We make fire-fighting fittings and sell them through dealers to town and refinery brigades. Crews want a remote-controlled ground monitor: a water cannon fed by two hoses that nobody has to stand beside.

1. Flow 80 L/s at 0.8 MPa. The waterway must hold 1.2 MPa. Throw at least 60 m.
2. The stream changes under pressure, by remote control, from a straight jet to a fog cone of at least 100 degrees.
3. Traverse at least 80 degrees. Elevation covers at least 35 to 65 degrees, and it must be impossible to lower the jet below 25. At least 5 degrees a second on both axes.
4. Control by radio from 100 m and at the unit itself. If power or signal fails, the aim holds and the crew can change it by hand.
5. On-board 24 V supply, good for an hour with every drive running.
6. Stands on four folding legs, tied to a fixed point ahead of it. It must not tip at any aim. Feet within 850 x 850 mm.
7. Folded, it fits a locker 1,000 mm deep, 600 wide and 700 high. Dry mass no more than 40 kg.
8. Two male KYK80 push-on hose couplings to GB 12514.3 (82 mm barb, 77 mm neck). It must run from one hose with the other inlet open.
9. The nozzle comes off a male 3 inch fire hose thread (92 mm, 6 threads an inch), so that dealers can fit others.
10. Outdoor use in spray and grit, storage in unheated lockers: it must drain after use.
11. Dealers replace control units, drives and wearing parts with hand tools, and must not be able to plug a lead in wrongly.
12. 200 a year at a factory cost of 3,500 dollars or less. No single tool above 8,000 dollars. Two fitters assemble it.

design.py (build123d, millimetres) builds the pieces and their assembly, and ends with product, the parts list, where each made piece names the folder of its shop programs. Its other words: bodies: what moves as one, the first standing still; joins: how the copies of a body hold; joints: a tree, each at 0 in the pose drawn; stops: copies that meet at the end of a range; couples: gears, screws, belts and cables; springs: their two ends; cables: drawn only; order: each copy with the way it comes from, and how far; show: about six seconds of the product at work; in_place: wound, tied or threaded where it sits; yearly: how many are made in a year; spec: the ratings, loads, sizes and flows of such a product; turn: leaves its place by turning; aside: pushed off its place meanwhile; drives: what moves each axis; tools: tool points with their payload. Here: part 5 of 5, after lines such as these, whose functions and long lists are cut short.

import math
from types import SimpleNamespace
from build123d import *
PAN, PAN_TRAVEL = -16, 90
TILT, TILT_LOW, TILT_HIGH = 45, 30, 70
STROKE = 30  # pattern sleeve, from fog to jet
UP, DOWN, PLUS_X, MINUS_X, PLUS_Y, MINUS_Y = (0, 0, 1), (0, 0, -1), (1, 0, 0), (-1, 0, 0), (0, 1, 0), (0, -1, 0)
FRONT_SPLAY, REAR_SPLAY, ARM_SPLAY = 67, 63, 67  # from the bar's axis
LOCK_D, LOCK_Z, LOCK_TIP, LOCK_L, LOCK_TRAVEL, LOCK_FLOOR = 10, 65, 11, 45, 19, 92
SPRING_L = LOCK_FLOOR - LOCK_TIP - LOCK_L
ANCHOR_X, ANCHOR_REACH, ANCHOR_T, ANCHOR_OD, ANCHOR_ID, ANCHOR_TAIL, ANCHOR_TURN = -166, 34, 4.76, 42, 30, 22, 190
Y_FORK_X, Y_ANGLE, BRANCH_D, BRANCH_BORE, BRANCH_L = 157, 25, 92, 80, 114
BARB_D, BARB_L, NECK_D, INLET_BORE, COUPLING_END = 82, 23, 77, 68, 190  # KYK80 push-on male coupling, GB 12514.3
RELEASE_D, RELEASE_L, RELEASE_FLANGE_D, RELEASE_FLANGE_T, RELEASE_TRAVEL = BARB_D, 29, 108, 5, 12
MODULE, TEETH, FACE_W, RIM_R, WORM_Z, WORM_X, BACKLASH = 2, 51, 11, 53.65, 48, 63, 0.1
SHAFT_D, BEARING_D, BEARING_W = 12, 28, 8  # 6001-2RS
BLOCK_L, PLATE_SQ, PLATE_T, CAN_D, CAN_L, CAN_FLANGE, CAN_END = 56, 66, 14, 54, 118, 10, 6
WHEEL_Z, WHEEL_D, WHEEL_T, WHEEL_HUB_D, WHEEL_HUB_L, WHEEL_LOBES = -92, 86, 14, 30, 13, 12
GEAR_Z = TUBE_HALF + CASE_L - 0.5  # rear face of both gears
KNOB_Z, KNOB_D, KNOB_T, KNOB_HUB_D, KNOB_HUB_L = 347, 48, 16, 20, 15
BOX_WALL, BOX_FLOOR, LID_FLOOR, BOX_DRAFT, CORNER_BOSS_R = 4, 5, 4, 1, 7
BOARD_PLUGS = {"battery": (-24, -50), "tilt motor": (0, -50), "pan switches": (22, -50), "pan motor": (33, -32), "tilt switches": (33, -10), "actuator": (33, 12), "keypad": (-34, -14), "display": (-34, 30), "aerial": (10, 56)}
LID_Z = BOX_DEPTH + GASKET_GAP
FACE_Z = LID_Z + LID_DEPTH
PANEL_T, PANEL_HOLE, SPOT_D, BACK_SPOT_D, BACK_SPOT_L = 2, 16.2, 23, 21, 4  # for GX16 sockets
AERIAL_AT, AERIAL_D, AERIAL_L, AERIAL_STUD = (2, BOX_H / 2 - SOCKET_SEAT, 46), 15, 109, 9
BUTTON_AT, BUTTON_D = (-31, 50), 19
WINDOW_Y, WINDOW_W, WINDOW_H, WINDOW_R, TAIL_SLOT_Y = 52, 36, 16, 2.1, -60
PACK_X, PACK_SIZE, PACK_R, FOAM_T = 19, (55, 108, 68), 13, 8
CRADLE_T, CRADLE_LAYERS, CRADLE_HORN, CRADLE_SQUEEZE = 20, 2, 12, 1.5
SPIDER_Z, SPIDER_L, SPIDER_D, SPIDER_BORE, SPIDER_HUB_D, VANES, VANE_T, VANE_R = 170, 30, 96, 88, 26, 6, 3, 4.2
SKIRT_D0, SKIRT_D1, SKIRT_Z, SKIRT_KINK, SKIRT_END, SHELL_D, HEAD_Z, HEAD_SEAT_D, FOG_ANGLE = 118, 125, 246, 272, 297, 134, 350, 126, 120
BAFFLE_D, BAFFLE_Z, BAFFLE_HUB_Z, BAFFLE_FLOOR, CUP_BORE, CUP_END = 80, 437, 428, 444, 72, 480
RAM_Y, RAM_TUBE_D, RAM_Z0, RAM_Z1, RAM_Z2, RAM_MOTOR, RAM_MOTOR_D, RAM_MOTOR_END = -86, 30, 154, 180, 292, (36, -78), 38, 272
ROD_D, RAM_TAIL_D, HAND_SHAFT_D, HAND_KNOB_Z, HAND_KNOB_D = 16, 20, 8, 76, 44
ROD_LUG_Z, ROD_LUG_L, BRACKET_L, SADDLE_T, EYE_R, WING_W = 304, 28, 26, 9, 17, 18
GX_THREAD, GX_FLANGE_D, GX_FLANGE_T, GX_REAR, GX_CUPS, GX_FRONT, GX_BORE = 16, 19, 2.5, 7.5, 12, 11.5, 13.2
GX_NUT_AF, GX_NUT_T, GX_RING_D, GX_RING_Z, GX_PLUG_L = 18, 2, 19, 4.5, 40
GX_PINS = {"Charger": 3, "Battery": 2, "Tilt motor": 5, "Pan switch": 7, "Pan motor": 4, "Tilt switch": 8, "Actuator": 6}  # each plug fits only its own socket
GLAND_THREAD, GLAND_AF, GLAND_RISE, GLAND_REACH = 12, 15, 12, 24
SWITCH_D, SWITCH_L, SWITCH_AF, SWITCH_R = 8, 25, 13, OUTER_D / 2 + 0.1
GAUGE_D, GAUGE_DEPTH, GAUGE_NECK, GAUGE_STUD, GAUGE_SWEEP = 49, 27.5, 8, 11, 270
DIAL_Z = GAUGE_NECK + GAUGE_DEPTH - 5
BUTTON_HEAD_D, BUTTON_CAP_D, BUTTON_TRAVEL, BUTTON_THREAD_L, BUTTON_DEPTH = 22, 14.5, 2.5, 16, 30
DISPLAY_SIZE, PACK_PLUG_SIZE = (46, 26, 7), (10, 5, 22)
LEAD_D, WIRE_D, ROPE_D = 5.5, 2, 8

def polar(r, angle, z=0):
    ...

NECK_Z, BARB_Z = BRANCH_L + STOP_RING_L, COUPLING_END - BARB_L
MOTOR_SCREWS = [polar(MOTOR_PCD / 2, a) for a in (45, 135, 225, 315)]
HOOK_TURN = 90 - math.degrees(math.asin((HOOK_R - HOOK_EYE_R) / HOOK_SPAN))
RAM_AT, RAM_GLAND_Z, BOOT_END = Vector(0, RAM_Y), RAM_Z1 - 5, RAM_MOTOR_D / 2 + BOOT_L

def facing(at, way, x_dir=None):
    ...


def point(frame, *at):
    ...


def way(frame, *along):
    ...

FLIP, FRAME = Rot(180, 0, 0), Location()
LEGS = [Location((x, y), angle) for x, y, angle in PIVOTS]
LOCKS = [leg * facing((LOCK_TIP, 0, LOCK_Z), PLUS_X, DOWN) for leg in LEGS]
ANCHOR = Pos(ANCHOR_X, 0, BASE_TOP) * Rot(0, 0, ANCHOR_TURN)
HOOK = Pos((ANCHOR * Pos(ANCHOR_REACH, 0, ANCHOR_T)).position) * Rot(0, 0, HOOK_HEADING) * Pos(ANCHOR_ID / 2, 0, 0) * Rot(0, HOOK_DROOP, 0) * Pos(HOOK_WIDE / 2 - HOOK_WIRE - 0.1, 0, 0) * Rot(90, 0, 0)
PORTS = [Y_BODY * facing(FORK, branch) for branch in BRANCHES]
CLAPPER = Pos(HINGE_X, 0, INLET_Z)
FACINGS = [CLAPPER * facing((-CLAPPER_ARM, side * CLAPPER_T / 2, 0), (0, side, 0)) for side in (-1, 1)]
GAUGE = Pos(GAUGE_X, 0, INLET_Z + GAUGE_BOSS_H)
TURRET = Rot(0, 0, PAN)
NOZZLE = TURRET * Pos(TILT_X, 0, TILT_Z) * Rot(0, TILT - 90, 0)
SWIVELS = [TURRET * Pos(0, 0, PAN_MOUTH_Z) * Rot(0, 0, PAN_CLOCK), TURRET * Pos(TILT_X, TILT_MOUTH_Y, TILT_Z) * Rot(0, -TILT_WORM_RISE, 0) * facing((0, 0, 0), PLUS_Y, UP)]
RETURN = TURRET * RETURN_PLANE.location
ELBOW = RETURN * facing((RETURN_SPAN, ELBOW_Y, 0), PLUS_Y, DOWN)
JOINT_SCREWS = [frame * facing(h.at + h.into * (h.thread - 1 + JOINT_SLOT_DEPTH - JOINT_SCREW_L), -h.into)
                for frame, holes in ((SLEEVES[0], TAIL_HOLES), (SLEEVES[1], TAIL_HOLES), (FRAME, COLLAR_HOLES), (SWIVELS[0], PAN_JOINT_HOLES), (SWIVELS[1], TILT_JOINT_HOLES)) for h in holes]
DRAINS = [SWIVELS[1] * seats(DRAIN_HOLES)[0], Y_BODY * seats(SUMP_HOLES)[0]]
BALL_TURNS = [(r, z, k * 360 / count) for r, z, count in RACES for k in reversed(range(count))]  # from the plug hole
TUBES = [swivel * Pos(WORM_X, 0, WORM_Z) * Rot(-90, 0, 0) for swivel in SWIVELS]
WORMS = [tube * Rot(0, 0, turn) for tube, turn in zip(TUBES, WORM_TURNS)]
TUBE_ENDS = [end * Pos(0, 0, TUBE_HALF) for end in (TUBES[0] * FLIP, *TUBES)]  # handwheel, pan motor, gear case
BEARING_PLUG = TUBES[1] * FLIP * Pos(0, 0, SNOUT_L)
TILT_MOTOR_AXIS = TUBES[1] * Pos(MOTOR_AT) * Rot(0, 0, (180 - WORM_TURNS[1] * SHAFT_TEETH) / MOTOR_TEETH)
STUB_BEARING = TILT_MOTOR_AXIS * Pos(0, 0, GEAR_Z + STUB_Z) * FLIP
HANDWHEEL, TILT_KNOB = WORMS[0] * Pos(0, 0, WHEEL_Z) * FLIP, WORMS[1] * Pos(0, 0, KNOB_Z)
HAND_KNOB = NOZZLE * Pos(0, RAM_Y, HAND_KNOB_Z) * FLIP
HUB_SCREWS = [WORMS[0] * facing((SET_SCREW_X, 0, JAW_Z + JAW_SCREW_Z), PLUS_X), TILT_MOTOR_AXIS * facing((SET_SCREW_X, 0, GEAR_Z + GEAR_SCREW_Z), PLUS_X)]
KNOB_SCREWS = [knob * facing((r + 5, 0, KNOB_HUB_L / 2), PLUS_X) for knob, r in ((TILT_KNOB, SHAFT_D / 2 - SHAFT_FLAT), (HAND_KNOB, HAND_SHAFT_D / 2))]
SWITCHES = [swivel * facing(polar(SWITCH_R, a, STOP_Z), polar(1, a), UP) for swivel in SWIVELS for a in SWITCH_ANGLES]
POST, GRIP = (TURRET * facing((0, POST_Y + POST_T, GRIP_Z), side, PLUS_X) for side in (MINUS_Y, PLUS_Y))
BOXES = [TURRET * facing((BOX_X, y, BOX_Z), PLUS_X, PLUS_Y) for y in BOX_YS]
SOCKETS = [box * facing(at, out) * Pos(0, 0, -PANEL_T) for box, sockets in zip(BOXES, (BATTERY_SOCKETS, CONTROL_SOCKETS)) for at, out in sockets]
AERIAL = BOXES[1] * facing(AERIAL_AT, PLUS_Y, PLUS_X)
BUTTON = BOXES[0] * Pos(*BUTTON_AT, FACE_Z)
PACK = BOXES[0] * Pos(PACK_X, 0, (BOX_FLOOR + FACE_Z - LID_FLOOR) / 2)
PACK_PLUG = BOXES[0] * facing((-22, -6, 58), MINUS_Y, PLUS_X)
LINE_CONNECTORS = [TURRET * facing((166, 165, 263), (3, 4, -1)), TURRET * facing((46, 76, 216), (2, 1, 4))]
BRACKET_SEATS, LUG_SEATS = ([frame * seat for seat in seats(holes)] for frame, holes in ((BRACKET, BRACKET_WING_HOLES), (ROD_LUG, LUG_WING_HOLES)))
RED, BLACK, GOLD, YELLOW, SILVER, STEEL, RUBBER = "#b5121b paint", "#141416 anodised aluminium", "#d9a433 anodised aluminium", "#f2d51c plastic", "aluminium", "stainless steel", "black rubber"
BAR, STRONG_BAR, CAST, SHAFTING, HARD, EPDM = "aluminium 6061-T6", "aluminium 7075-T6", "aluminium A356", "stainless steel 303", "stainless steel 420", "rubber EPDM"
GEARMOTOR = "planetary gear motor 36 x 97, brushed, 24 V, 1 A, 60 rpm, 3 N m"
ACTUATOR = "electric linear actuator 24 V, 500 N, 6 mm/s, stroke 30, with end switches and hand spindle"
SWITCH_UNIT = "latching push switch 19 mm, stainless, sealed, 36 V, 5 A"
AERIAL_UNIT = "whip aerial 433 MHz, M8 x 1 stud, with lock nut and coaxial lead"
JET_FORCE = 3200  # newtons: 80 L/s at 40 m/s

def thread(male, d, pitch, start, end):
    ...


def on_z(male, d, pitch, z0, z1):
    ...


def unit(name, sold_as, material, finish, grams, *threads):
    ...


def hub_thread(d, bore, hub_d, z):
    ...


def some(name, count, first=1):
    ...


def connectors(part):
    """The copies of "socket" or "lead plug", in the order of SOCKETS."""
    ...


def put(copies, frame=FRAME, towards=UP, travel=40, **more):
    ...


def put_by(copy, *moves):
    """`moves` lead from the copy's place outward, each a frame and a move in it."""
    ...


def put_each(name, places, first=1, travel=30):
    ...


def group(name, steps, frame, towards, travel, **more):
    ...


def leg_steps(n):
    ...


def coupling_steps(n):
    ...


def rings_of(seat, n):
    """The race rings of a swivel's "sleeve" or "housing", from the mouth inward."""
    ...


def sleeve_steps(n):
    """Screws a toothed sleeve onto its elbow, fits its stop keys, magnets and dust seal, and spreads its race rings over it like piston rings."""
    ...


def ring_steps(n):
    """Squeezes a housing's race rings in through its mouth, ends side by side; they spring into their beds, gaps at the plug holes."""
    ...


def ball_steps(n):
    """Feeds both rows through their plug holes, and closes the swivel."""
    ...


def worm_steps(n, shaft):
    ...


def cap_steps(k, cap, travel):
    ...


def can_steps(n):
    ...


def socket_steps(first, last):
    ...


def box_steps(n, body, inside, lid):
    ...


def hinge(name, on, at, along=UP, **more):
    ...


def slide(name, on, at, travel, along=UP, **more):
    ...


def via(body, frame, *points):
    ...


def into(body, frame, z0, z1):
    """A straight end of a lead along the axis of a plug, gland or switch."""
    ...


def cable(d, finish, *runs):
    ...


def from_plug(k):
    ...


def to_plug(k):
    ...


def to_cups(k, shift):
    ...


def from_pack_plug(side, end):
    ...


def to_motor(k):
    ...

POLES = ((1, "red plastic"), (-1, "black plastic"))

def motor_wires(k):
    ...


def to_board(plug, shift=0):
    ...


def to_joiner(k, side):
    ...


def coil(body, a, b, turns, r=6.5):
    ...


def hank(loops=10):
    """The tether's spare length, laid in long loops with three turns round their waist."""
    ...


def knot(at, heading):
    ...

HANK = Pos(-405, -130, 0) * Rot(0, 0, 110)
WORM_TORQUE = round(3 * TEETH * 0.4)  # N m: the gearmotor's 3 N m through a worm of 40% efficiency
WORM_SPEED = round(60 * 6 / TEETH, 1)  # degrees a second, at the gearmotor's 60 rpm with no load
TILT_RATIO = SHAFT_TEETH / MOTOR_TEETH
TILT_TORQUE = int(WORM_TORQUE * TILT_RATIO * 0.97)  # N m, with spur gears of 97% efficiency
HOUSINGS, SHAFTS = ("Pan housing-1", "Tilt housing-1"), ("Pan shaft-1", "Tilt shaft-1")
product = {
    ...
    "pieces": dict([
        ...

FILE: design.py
        unit("Gearmotor", GEARMOTOR, "steel and zinc", "steel", 397, *[thread(False, 3, 0.5, p, p - Vector(0, 0, 7)) for p in MOTOR_SCREWS]),
        unit("Gearmotor shaft", GEARMOTOR, "steel C45", "steel", 11),
        unit("Gland", "elbow cable gland M12 x 1.5, cable 3 to 6.5 mm, IP68", "PA6", "black plastic", 6, on_z(True, GLAND_THREAD, 1.5, 0, -CAN_END)),
        unit("Handwheel", "lobed handwheel 86, bore 12, with brass hub", "bakelite", "black plastic", 130, hub_thread(5, SHAFT_D, WHEEL_HUB_D, WHEEL_HUB_L / 2)),
        unit("Tilt knob", "lobed knob 48, bore 12, with cap", "bakelite", "black plastic", 38, hub_thread(4, SHAFT_D, KNOB_HUB_D, KNOB_HUB_L / 2)),
        unit("Knob cap", "lobed knob 48, bore 12, with cap", "aluminium", SILVER, 5),
        unit("Nozzle knob", "lobed knob 44, bore 8", "bakelite", "black plastic", 30, hub_thread(4, HAND_SHAFT_D, KNOB_HUB_D, KNOB_HUB_L / 2)),
        unit("Thumb screw", "knurled thumb screw M5 x 16, with collar, head 20 x 11.5", SHAFTING, STEEL, 16, on_z(True, 5, 0.8, 0, -16)),
        unit("Keypad", "membrane keypad, 8 keys, with window and flat tail", "PET", YELLOW, 14),
        unit("Display", "LED voltmeter display module 3.3 V, three digits, I2C", "glass", "dark grey plastic", 12),
        unit("Aerial", AERIAL_UNIT, "TPE", RUBBER, 22, on_z(True, 8, 1, 0, -AERIAL_STUD)),
        unit("Aerial nut", AERIAL_UNIT, "nickel brass", "nickel", 3, on_z(False, 8, 1, 0, 4)),
        unit("Battery", "LiFePO4 battery pack 25.6 V, 3.6 Ah, 8 cells 26650, with protection board, thermistor and 7.5 A fuse", "cells in shrink film", "blue plastic", 760),
        unit("Battery plug", "XT30 in-line plug and socket, 2 pins, 15 A", "PA6", YELLOW, 2),
        unit("Power switch", SWITCH_UNIT, "stainless steel 304", STEEL, 21.6, on_z(True, BUTTON_D, 1, 0, -BUTTON_THREAD_L)),
        unit("Power button", SWITCH_UNIT, "stainless steel 304", STEEL, 3.6),
        unit("Switch nut", SWITCH_UNIT, "nickel brass", "nickel", 4.2, on_z(False, BUTTON_D, 1, 0, 3)),
        *[unit(f"{kind} socket", f"GX aviation connector, 16 mm panel socket, {pins} pins, 125 V, {7 if pins < 4 else 5} A", "zinc alloy, nickel plated", "nickel", 11.8, on_z(True, GX_THREAD, 1, 0, GX_FRONT))
          for kind, pins in GX_PINS.items()],
        unit("Socket nut", "GX16 panel nut M16 x 1, hexagon 18", "brass, nickel plated", "nickel", 1.4, on_z(False, GX_THREAD, 1, PANEL_T, PANEL_T + GX_NUT_T)),
        *[unit(f"{kind} lead plug", f"GX aviation plug GX16-{pins}, {pins} contacts, 7 mm cable, 200 V, {7 if pins < 4 else 5} A", "zinc alloy, nickel plated", "nickel", 23.6, on_z(False, GX_THREAD, 1, GX_RING_Z, GX_FRONT))
          for kind, pins in list(GX_PINS.items())[1:]],
        unit("Socket cap", "GX16 dust cap on a bead chain", "zinc alloy, nickel plated", "nickel", 8, on_z(False, GX_THREAD, 1, GX_RING_Z, GX_FRONT)),
        *[unit(f"{kind} line connector", f"GX12 in-line plug and socket, {pins} pins, 125 V, 5 A", "zinc alloy, nickel plated", "nickel", 22) for kind, pins in (("Motor", 2), ("Switch", 4))],
        unit("Actuator", ACTUATOR, "aluminium", BLACK, 620),
        unit("Actuator rod", ACTUATOR, "stainless steel 304", STEEL, 90, thread(False, 6, 1, (0, -ROD_D / 2, ROD_LUG_Z + ROD_LUG_L / 2), (0, ROD_D / 2, ROD_LUG_Z + ROD_LUG_L / 2))),
        unit("Actuator spindle", ACTUATOR, "stainless steel 304", STEEL, 33),
    ]),
    "bodies": {
        "frame": ["Base bar-1"],
        **{f"leg {n}": [f"{piece}-{n}" for piece in ("Leg", "Leg strip", "Pivot screw", "Spike", "Lock spring")] for n in (1, 2, 3, 4)},
        **{f"lock {n}": [f"Lock bolt-{n}", f"Lock pin-{n}"] for n in (1, 2, 3, 4)},
        **{f"release {n}": [f"Release collar-{n}"] for n in (1, 2)},
        "pointer": ["Gauge pointer-1"],
        "clapper": ["Clapper-1", *some("Clapper facing", 2), *some("Facing plate", 2), "Clapper screw-1", "Clapper nut-1"],
        "pan": [copy for name, count in {
            "Pan housing": 1, "Tilt housing": 1, "Riser": 1, "Return bend": 1, "Tilt elbow": 1, "Ball": 2 * len(BALL_TURNS), "Race plug": 2, "Strap screw": 2, "Stop screw": 2, "End switch": 4, "Grease nipple": 2,
            "Large housing race": 4, "Small housing race": 4, "Swivel seal": 2, "Arch seal": 2, "Drain valve": 1,
            "Bearing outer ring": 4, "Wheel cap": 1, "Shaft seal": 1, "Motor block": 1, "Bearing plug": 1, "Gear case": 1, "Case dowel": 2, "Gear bearing outer ring": 1, "Cap screw": 12,
            "Motor plate": 1, "Gear plate": 1, "Gearmotor": 2, "Pan motor screw": 4, "Tilt motor screw": 4, "Motor can": 2, "Can seal": 3, "Can screw": 8, "Case screw": 2, "Gland": 2,
            "Guide tube": 1, "Guide seal": 1, "Guide bush": 1, "Handle post": 1, "Grip": 1, "Grip screw": 1, "Post screw": 2,
            "Box rail": 2, "Rail screw": 4, "Box slide": 2, "Slide screw": 4, "Thumb screw": 2, "Battery box": 1, "Control box": 1, "Box gasket": 2, "Battery lid": 1, "Control lid": 1,
            "Lid screw": 8, "Face foil": 1, "Keypad": 1, "Display": 1, "Control board": 1, "Board screw": 4, "Aerial": 1, "Aerial nut": 1, "Battery": 1, "Battery plug": 1, "Battery pad": 2, "Battery cradle": 2 * CRADLE_LAYERS,
            "Power switch": 1, "Switch nut": 1, "Socket nut": len(SOCKETS), "Socket cap": 1, "Motor line connector": 1, "Switch line connector": 1}.items() for copy in some(name, count)]
               + [*some("Joint screw", 3, 6), *connectors("socket"), *connectors("lead plug")[1:]],
        "power button": ["Power button-1"],
        "pan worm": ["Worm-1", "Pan shaft-1", "Worm pin-1", *some("Bearing inner ring", 2), "Motor coupling-1", "Hub screw-1", "Gearmotor shaft-1", "Handwheel-1", "Handwheel screw-1"],
        "tilt worm": ["Worm-2", "Tilt shaft-1", "Worm pin-2", *some("Bearing inner ring", 2, 3), "Shaft gear-1", "Key-1", "Tilt knob-1", "Knob cap-1", "Knob screw-1"],
        "tilt motor": ["Gearmotor shaft-2", "Motor gear-1", "Hub screw-2", "Gear bearing inner ring-1"],
        "tilt": ["Outlet elbow-1", "Swivel sleeve-2", "Tail seal-2", *some("Joint screw", 2, 3), "Dust seal-2", *some("Stop key", 2, 3), *some("Magnet", 2, 3), *rings_of("sleeve", 2),
                 "Nozzle washer-1", "Nozzle nut-1", "Nut cord-1", "Nozzle base-1", "Spider-1", "Stem-1", "Stem nut-1", "Barrel-1", "Barrel screw-1",
                 "Barrel seal-1", "Sleeve seal-1", "Baffle-1", "Baffle nut-1", "Actuator bracket-1", *some("Wing screw", 2), "Actuator-1", "Actuator spindle-1", "Nozzle knob-1", "Knob screw-2", *some("Tail screw", 2)],
        "pattern": ["Pattern sleeve-1", "Nozzle head-1", "Guide screw-1", "Rod lug-1", *some("Lug screw", len(LUG_SEATS)), "Actuator rod-1", "Rod screw-1"],
    },
    "joins": [
        ["Riser-1", "Return bend-1", "weld"], ["Return bend-1", "Tilt elbow-1", "weld"],  # TIG, with 4043 filler, all round and watertight
        *[[f"Lock pin-{n}", f"Lock bolt-{n}", "press"] for n in (1, 2, 3, 4)],
        *[[f"Worm pin-{n}", piece, "press"] for n, shaft in enumerate(SHAFTS, 1) for piece in (shaft, f"Worm-{n}")],
        *[[f"Bearing {ring} ring-{n}", seat[n > 2], "press"] for ring, seat in (("inner", SHAFTS), ("outer", HOUSINGS)) for n in (1, 2, 3, 4)],
        *[[f"Case dowel-{n}", "Gear case-1", "press"] for n in (1, 2)],
        ["Gear bearing inner ring-1", "Motor gear-1", "press"], ["Shaft seal-1", "Wheel cap-1", "press"], ["Guide bush-1", "Guide tube-1", "press"],
        *[[f"{piece}-{n}", f"Swivel sleeve-{1 + (n > 2)}", "glue"] for piece in ("Stop key", "Magnet") for n in (1, 2, 3, 4)],
        *[[f"Leg strip-{n}", f"Leg-{n}", "glue"] for n in (1, 2, 3, 4)],
        ["Nozzle head-1", "Pattern sleeve-1", "glue"], ["Face foil-1", "Battery lid-1", "glue"], ["Keypad-1", "Control lid-1", "glue"], ["Display-1", "Control lid-1", "glue"],
        ["Battery pad-1", "Battery box-1", "glue"], ["Battery pad-2", "Battery lid-1", "glue"],
        *[[f"Battery cradle-{n}", under, "glue"] for n, under in enumerate(["Battery box-1"] * 2 + some("Battery cradle", 2), 1)],  # the cradles grip the pack, which is pulled out once the lid is off
        # Every thread of legs, pipe joints, drives and nozzle, but the nozzle's nut, gets medium locking compound, and the plugs, couplings and gauge in the waterway get sealant.
        ["Guide screw-1", "Pattern sleeve-1", "glue"], ["Bearing plug-1", HOUSINGS[1], "glue"], ["Guide tube-1", "Gear plate-1", "glue"],
        ["Snap hook-1", "Anchor plate-1", "linked"],
    ],
    "joints": [
        hinge("pan", "frame", SWIVELS[0], range=[-PAN_TRAVEL / 2 - PAN, PAN_TRAVEL / 2 - PAN]),
        hinge("tilt", "pan", SWIVELS[1], range=[TILT_LOW - TILT, TILT_HIGH - TILT]),
        slide("pattern", "tilt", NOZZLE * Pos(0, 0, HEAD_Z), STROKE),
        hinge("pan worm", "pan", TUBES[0]),
        hinge("tilt worm", "pan", TUBES[1]),
        hinge("tilt motor", "pan", TILT_MOTOR_AXIS * Pos(0, 0, GEAR_Z)),
        slide("power button", "pan", BUTTON, BUTTON_TRAVEL, DOWN, holds_by=["Power button-1", "Power switch-1"]),
        hinge("pointer", "frame", GAUGE * Pos(0, 0, DIAL_Z), DOWN, range=[0, GAUGE_SWEEP], holds_by="load"),
        hinge("clapper", "frame", CLAPPER, range=[Y_ANGLE - 90, 90 - Y_ANGLE], holds_by="load"),
        *[slide(f"release {n}", "frame", at * Pos(0, 0, NECK_Z + RELEASE_TRAVEL), RELEASE_TRAVEL, DOWN, holds_by="hand") for n, at in enumerate(PORTS, 1)],
        *[hinge(f"leg {n}", "frame", at * Pos(0, 0, LOCK_Z), (UP, DOWN, DOWN, UP)[n - 1], range=[0, 180 - (FRONT_SPLAY, REAR_SPLAY)[n > 2]], after={f"lock {n}": LOCK_TRAVEL}, holds_by=[f"Lock bolt-{n}", "Base bar-1"]) for n, at in enumerate(LEGS, 1)],
        *[slide(f"lock {n}", f"leg {n}", at * Pos(0, 0, LOCK_L / 2), LOCK_TRAVEL) for n, at in enumerate(LOCKS, 1)],
    ],
    "stops": [  # the end switches halt the drives here; screw and key meet 2 degrees further on
        *[{"joint": "pan", "at": end - PAN, "between": ["Stop screw-1", f"Stop key-{n}"]} for n, end in ((1, -PAN_TRAVEL / 2), (2, PAN_TRAVEL / 2))],
        *[{"joint": "tilt", "at": end - TILT, "between": ["Stop screw-2", f"Stop key-{n}"]} for n, end in ((3, TILT_HIGH), (4, TILT_LOW))],
    ],
    "couples": [
        {"follows": "pan worm", "drive": "pan", "ratio": TEETH, "between": ["Worm-1", "Swivel sleeve-1"]},
        {"follows": "tilt worm", "drive": "tilt", "ratio": -TEETH, "between": ["Worm-2", "Swivel sleeve-2"]},
        {"follows": "tilt motor", "drive": "tilt worm", "ratio": -TILT_RATIO, "between": ["Motor gear-1", "Shaft gear-1"]},
    ],
    "drives": [
        {"joint": "pan", "by": ["Gearmotor-1", "Gearmotor shaft-1"], "rated": WORM_TORQUE, "peak": 2 * WORM_TORQUE, "speed": WORM_SPEED},
        {"joint": "tilt", "by": ["Gearmotor-2", "Gearmotor shaft-2"], "rated": TILT_TORQUE, "peak": 2 * TILT_TORQUE, "speed": round(WORM_SPEED / TILT_RATIO, 1)},
        {"joint": "pattern", "by": ["Actuator-1", "Actuator rod-1"], "rated": 500, "peak": 600, "speed": 6},
    ],
    "tools": [{"on": "Baffle-1", "at": point(NOZZLE, 0, 0, CUP_END), "payload_kg": 3}],  # the water that stands in outlet elbow and nozzle
    "springs": [{"copy": f"Lock spring-{n}", "from": [f"lock {n}", point(at, 0, 0, LOCK_L)], "to": [f"leg {n}", point(at, 0, 0, LOCK_L + SPRING_L)]} for n, at in enumerate(LOCKS, 1)],

    # Rails: 25.6 V from the pack (7.5 A fuse and protection board), through the power switch, which cuts all drives, and the battery lead to the board's 5 A fuse;
    # 3.3 V, 0.2 A from the board's step-down converter for the controller, radio, display, keypad and end switches.
    # Pan motor, tilt motor (1 A rated, limited to 2 A) and nozzle actuator (0.8 A, limited to 1 A): one DRV8871 bridge and one two-core lead each.
    # Two end switches on each swivel: one four-core lead a swivel to the controller's inputs; the actuator has its own. The worms lock themselves, so there are no brakes.
    # Keypad: flat tail. Display: four-core lead. Aerial: coaxial lead to the radio module. The capped socket on the battery box takes the charger.
    "cables": [
        cable(LEAD_D, RUBBER, from_plug(1), via("pan", TURRET, (117, -62, 368), (139, -55, 336), (160, -15, 305), (164, 50, 290), (150, 110, 290), (134, 146, 290)), to_plug(2)),
        cable(LEAD_D, RUBBER, from_plug(3), via("pan", TURRET, (128, 172, 285), (134, 146, 274)), to_joiner(0, -1)),
        cable(LEAD_D, RUBBER, into("pan", LINE_CONNECTORS[0], 21, 25), via("pan", TURRET, (174, 206, 274), (146, 226, 304), (100, 222, 332)), to_motor(1)),
        cable(LEAD_D, RUBBER, from_plug(5), via("pan", TURRET, (146, 292, 362), (151, 287, 313), (133, 288, 267), (106, 270, 240)), to_motor(0)),
        cable(LEAD_D, RUBBER, from_plug(4), via("pan", TURRET, (122, 196, 270), (100, 140, 245), (70, 92, 248)), to_joiner(1, 1)),
        *[cable(3, RUBBER, into("pan", SWITCHES[k], SWITCH_L, SWITCH_L + 4), via("pan", TURRET, *bend, (-5, 84, 207), (20, 78, 190)), to_joiner(1, -1)) for k, bend in ((0, [(-30, 92, 255)]), (1, [(-72, 54, 284), (-48, 72, 258)]))],
        *[cable(3, RUBBER, into("pan", SWITCHES[k], SWITCH_L, SWITCH_L + 4), via("pan", TURRET, *bend, (0, 205 + k, 285), (55, 250, 380 + k), (98, 292, 412)), to_plug(6)) for k, bend in ((2, [(-32, 125, 215)]), (3, [(-55, 120, 150), (-30, 150, 210)]))],
        cable(4, RUBBER, into("tilt", NOZZLE * facing((*RAM_MOTOR, RAM_GLAND_Z), PLUS_X), BOOT_END, BOOT_END + 4), via("tilt", TURRET, (-158, -66, 378)), coil("tilt", (-128, -48, 358), (-122, -26, 322), 8), coil("tilt", (-122, -24, 318), (-122, 10, 296), 7),
              coil("pan", (-122, 14, 295), (-130, 62, 302), 9), via("pan", TURRET, (-128, 74, 322), (-95, 105, 348), (-15, 138, 354), (40, 146, 380), (60, 200, 384), (70, 255, 420), (100, 292, 441)), to_plug(7)),
        *motor_wires(0), *motor_wires(1),
        *[cable(3, "grey plastic", into("pan", SOCKETS[k], -GX_CUPS, -GX_CUPS - 2), to_board(plug)) for k, plug in enumerate(list(BOARD_PLUGS)[:6], 2)],
        cable(0.5, "clear", into("pan", BOXES[1] * Pos(0, TAIL_SLOT_Y, 0), FACE_Z, LID_Z), to_board("keypad")),
        *[cable(WIRE_D, colour, into("pan", BOXES[1] * Pos(x, WINDOW_Y, FACE_Z - LID_FLOOR - DISPLAY_SIZE[2]), 0, -4), to_board("display", x)) for x, colour in ((-1.2, "red plastic"), (1.2, "grey plastic"))],
        cable(WIRE_D, "black plastic", into("pan", AERIAL, -AERIAL_STUD, -AERIAL_STUD - 2), to_board("aerial")),
        *[cable(WIRE_D, colour, via("pan", PACK, (-PACK_SIZE[0] / 2, -40, 16 + 2 * side)), into("pan", PACK_PLUG * Pos(2.5 * side, 0, 0), PACK_PLUG_SIZE[2] / 2 + 4, PACK_PLUG_SIZE[2] / 2)) for side, colour in POLES],
        cable(WIRE_D, "red plastic", from_pack_plug(1, -1), via("pan", BOXES[0], (-27, 26, 42)), into("pan", BUTTON * Pos(4.75, 0, 0), -BUTTON_DEPTH - 12, -BUTTON_DEPTH - 7)),
        cable(WIRE_D, "red plastic", into("pan", BUTTON, -BUTTON_DEPTH - 7, -BUTTON_DEPTH - 12), via("pan", BOXES[0], (-26, 10, 42), (-24, -36, 28)), to_cups(1, 2)),
        cable(WIRE_D, "black plastic", from_pack_plug(-1, -1), via("pan", BOXES[0], (-30, 14, 46), (-30, -30, 36)), to_cups(1, -2)),
        *[cable(WIRE_D, colour, from_pack_plug(side, -1), via("pan", BOXES[0], (-20 + 2 * side, 20, 36)), to_cups(0, 2 * side)) for side, colour in POLES],
        cable(WIRE_D, "nickel", via("pan", SOCKETS[0], (0, 0, GX_FRONT + 4)), via("pan", TURRET, (106, -24, 432), (102, -17, 408), (98, -9, 416), (100, -6.5, 430))),  # the cap's chain
        cable(ROPE_D, "white rope", via("frame", HOOK, (47, 0, 12), (47, 0, -8)), knot((-266, -86, 22), 225), via("frame", FRAME, (-284, -110, 14)), knot((-296, -136, 15), 230), via("frame", FRAME, (-322, -140, 22), (-345, -112, 38)), via("frame", HANK, *hank())),  # the tether, 8 mm polyester, with two sleeves
        cable(ROPE_D + 7, "yellow plastic", via("frame", FRAME, (-275, -97, 18), (-288, -118, 14))),
        cable(ROPE_D + 7, "yellow plastic", via("frame", FRAME, (-312, -122, 26), (-352, -100, 42))),
    ],
    "order": [
        put("Base bar-1"), *[step for n in (1, 2, 3, 4) for step in leg_steps(n)],
        *group("anchor", [put(["Snap hook-1", "Hook gate-1"]), {"put": ["Anchor plate-1"], "turn": {"at": point(HOOK), "axis": way(HOOK, *UP), "angle": -112},
                          "path": [way(HOOK, 14, 0, 0), way(HOOK, 0, 40, 0)], "aside": {"Hook gate-1": way(HOOK, *polar(-17, HOOK_TURN))}}], FRAME, UP, 90), put("Anchor bolt-1"),
        *group("inlet", [
            put("Inlet elbow-1"), *sleeve_steps(1),
            *group("y body", [
                put("Y body-1"), put_by("Top bush-1", (FRAME, (0, 0, -20)), (FRAME, (-140, 0, 0))),
                *group("clapper", [put("Clapper-1"), *put_each("Clapper facing", FACINGS), *put_each("Facing plate", FACINGS), put("Clapper screw-1", FACINGS[0]), put("Clapper nut-1", FACINGS[1])], FRAME, MINUS_X, 140),
                put("Hinge bush-1", FRAME, DOWN), put("Clapper pin-1", FRAME, DOWN, 115), put("Hinge plug-1", FRAME, DOWN), put("Drain valve-2", DRAINS[1]), put("Collar seal-1", FRAME, MINUS_X),
                *coupling_steps(1), *coupling_steps(2), put(["Gauge case-1", "Gauge dial-1", "Gauge pointer-1"]),
            ], FRAME, PLUS_X, 40), put("Joint screw-5", FRAME, DOWN),
        ], FRAME, UP, 40), put(some("Foot screw", 4), FRAME, DOWN, 35),
        *group("arch", [
            put("Riser-1"), put("Return bend-1", TURRET, PLUS_Y), put("Tilt elbow-1", RETURN, PLUS_X),
            put("Arch seal-1", FRAME, DOWN), put(HOUSINGS[0], FRAME, DOWN), put("Joint screw-6", JOINT_SCREWS[5], UP, 22), put("Swivel seal-1", FRAME, DOWN, 90), *ring_steps(1),
            put("Arch seal-2", ELBOW, DOWN, 20), put(HOUSINGS[1], ELBOW, DOWN, 30), *put_each("Joint screw", JOINT_SCREWS[6:], 7, 22), put("Drain valve-1", DRAINS[0]), put("Swivel seal-2", ELBOW, DOWN, 90), *ring_steps(2),
            *group("outlet", [put("Outlet elbow-1"), *sleeve_steps(2)], TURRET, MINUS_Y, 100), *ball_steps(2),
        ], FRAME, UP, 100), *ball_steps(1),
        *put_each("End switch", SWITCHES, travel=12), *[put(f"Grease nipple-{n}", at, PLUS_X, 10) for n, at in enumerate(SWIVELS, 1)],
        *worm_steps(2, "Tilt shaft-1"), put("Bearing plug-1", BEARING_PLUG, UP, 15), *cap_steps(2, "Gear case-1", 330), put(some("Case dowel", 2), TUBES[1], UP, 15), put_by("Key-1", (WORMS[1], (4, 0, 0)), (WORMS[1], (0, 0, 30))), put("Shaft gear-1", TUBES[1], UP, 310),
        *group("tilt motor", [
            put("Gear plate-1"), put(["Gearmotor-2", "Gearmotor shaft-2"], TUBES[1]), put(some("Tilt motor screw", 4), TUBES[1], DOWN), put("Motor gear-1", TUBES[1], DOWN), put("Hub screw-2", HUB_SCREWS[1]),
            put(["Gear bearing inner ring-1", "Gear bearing outer ring-1"], STUB_BEARING), put("Guide tube-1", TUBES[1]), put("Guide seal-1", TUBES[1]), put("Guide bush-1", TUBES[1]),
        ], TUBES[1], UP, 300), put(some("Case screw", 2), TUBES[1]), put(["Tilt knob-1", "Knob cap-1"], TUBES[1]), put("Knob screw-1", KNOB_SCREWS[0], UP, 8),
        *worm_steps(1, "Pan shaft-1"), *cap_steps(0, "Wheel cap-1", 90), put("Shaft seal-1", TUBE_ENDS[0]), *cap_steps(1, "Motor block-1", 60), put("Can seal-3", TUBES[0], UP, 10), put("Handwheel-1", HANDWHEEL), put("Handwheel screw-1", HANDWHEEL, PLUS_X, 12),
        *group("pan motor", [put("Motor plate-1"), put(["Gearmotor-1", "Gearmotor shaft-1"], TUBES[0]), put(some("Pan motor screw", 4), TUBES[0], DOWN), put("Motor coupling-1", TUBES[0], DOWN), put("Hub screw-1", HUB_SCREWS[0])], TUBES[0], UP, 40),
        *can_steps(2), *can_steps(1),
        *group("nozzle", [
            put("Nozzle base-1"), put("Nozzle washer-1", NOZZLE, DOWN), put("Nozzle nut-1", NOZZLE, DOWN), {"put": ["Nut cord-1"], "in_place": "threaded"},
            *group("stem", [put("Spider-1"), put("Stem-1", NOZZLE, UP, 50), put("Stem nut-1", NOZZLE, DOWN)], NOZZLE, UP, 140),
            *group("barrel", [put("Barrel-1"), put("Barrel seal-1", NOZZLE, DOWN), put("Sleeve seal-1", NOZZLE)], NOZZLE, UP, 250), put("Barrel screw-1", NOZZLE, PLUS_X, 10),
            *group("sleeve", [put("Pattern sleeve-1"), put("Nozzle head-1", NOZZLE, UP, 100)], NOZZLE, UP, 220), put("Guide screw-1", NOZZLE, MINUS_X), put("Baffle-1", NOZZLE, UP, 50), put("Baffle nut-1", NOZZLE, UP, 50),
            *group("actuator", [
                put(["Actuator-1", "Actuator rod-1", "Actuator spindle-1"]), put("Actuator bracket-1", NOZZLE, DOWN, 90), put("Tail screw-1", NOZZLE, MINUS_X), put("Tail screw-2", NOZZLE, PLUS_X),
                put("Rod lug-1", NOZZLE), put("Rod screw-1", NOZZLE, MINUS_Y), put("Nozzle knob-1", HAND_KNOB), put("Knob screw-2", KNOB_SCREWS[1]),
            ], NOZZLE, MINUS_Y, 40), *put_each("Wing screw", BRACKET_SEATS, travel=18), *put_each("Lug screw", LUG_SEATS, travel=18),
        ], NOZZLE, UP, 60),  # held with its actuator at the side, while the nut alone is turned
        *group("handle", [put("Handle post-1"), put("Grip-1", GRIP), put("Grip screw-1", POST)], FRAME, UP, 40), put(some("Post screw", 2), POST),
        *box_steps(1, "Battery box-1", [*socket_steps(1, 2), put("Battery pad-1", PACK, UP, 70), *[put(some("Battery cradle", 2, 2 * k + 1), PACK, UP, 70) for k in range(CRADLE_LAYERS)], put("Battery-1", PACK, UP, 70), put("Battery plug-1", PACK)],
                   [put("Battery lid-1"), put("Face foil-1", PACK), put("Battery pad-2", PACK, DOWN), put(["Power switch-1", "Power button-1"], BUTTON), put("Switch nut-1", BUTTON, DOWN)]),
        *box_steps(2, "Control box-1", [*socket_steps(3, len(SOCKETS)), put("Aerial-1", AERIAL), put("Aerial nut-1", AERIAL, DOWN, 10),
                                        put_by("Control board-1", (PACK, (-4, 0, 4)), (PACK, (0, 0, 60))), put(some("Board screw", 4), BOXES[1], UP, 70)],
                   [put("Control lid-1"), put("Display-1", BOXES[1], DOWN), put("Keypad-1", BOXES[1])]),
        put("Socket cap-1", SOCKETS[0]), *[put(plug, at, UP, 15) for plug, at in zip(connectors("lead plug")[1:], SOCKETS[1:])], put(["Motor line connector-1", "Switch line connector-1"], TURRET, PLUS_Y, 10),
    ],
    "show": [
        {"move": {"power button": BUTTON_TRAVEL, "pointer": GAUGE_SWEEP / 2}, "seconds": 0.4},
        {"move": {"pan": PAN_TRAVEL / 2 - PAN, "tilt": TILT_HIGH - TILT}, "seconds": 1.8},
        {"move": {"pattern": STROKE}, "seconds": 0.8},
        {"move": {"pan": -PAN_TRAVEL / 2 - PAN, "tilt": TILT_LOW - TILT}, "seconds": 2.2},
        {"move": {"pan": 0, "tilt": 0, "pattern": 0}, "seconds": 1.2},
    ],
    "spec": {
        "grams": 30000,
        "volts": 25.6, "watts": 130,
        "flows": [{"of": "water", "bar": 8, "in": point(at, 0, 0, COUPLING_END - 5), "out": point(NOZZLE, BAFFLE_D / 2 + 3, 0, BAFFLE_Z), "bore": 8} for at in PORTS],  # the bore is the width of the baffle's gap, whose 2200 mm2 pass 77 L/s as a jet and 80 as fog
        "loads": [{"on": "Nozzle base-1", "newtons": JET_FORCE, "way": way(NOZZLE, *DOWN), "at": point(NOZZLE, 0, 0, SPIDER_Z)},
                  {"on": "Anchor plate-1", "newtons": round(JET_FORCE * math.cos(math.radians(TILT_LOW)), -2), "way": list(MINUS_X), "at": point(ANCHOR, ANCHOR_REACH + ANCHOR_ID / 2, 0, ANCHOR_T / 2)},
                  {"in": "Y body-1", "bar": 12}, {"in": "Return bend-1", "bar": 12}],
    },
}
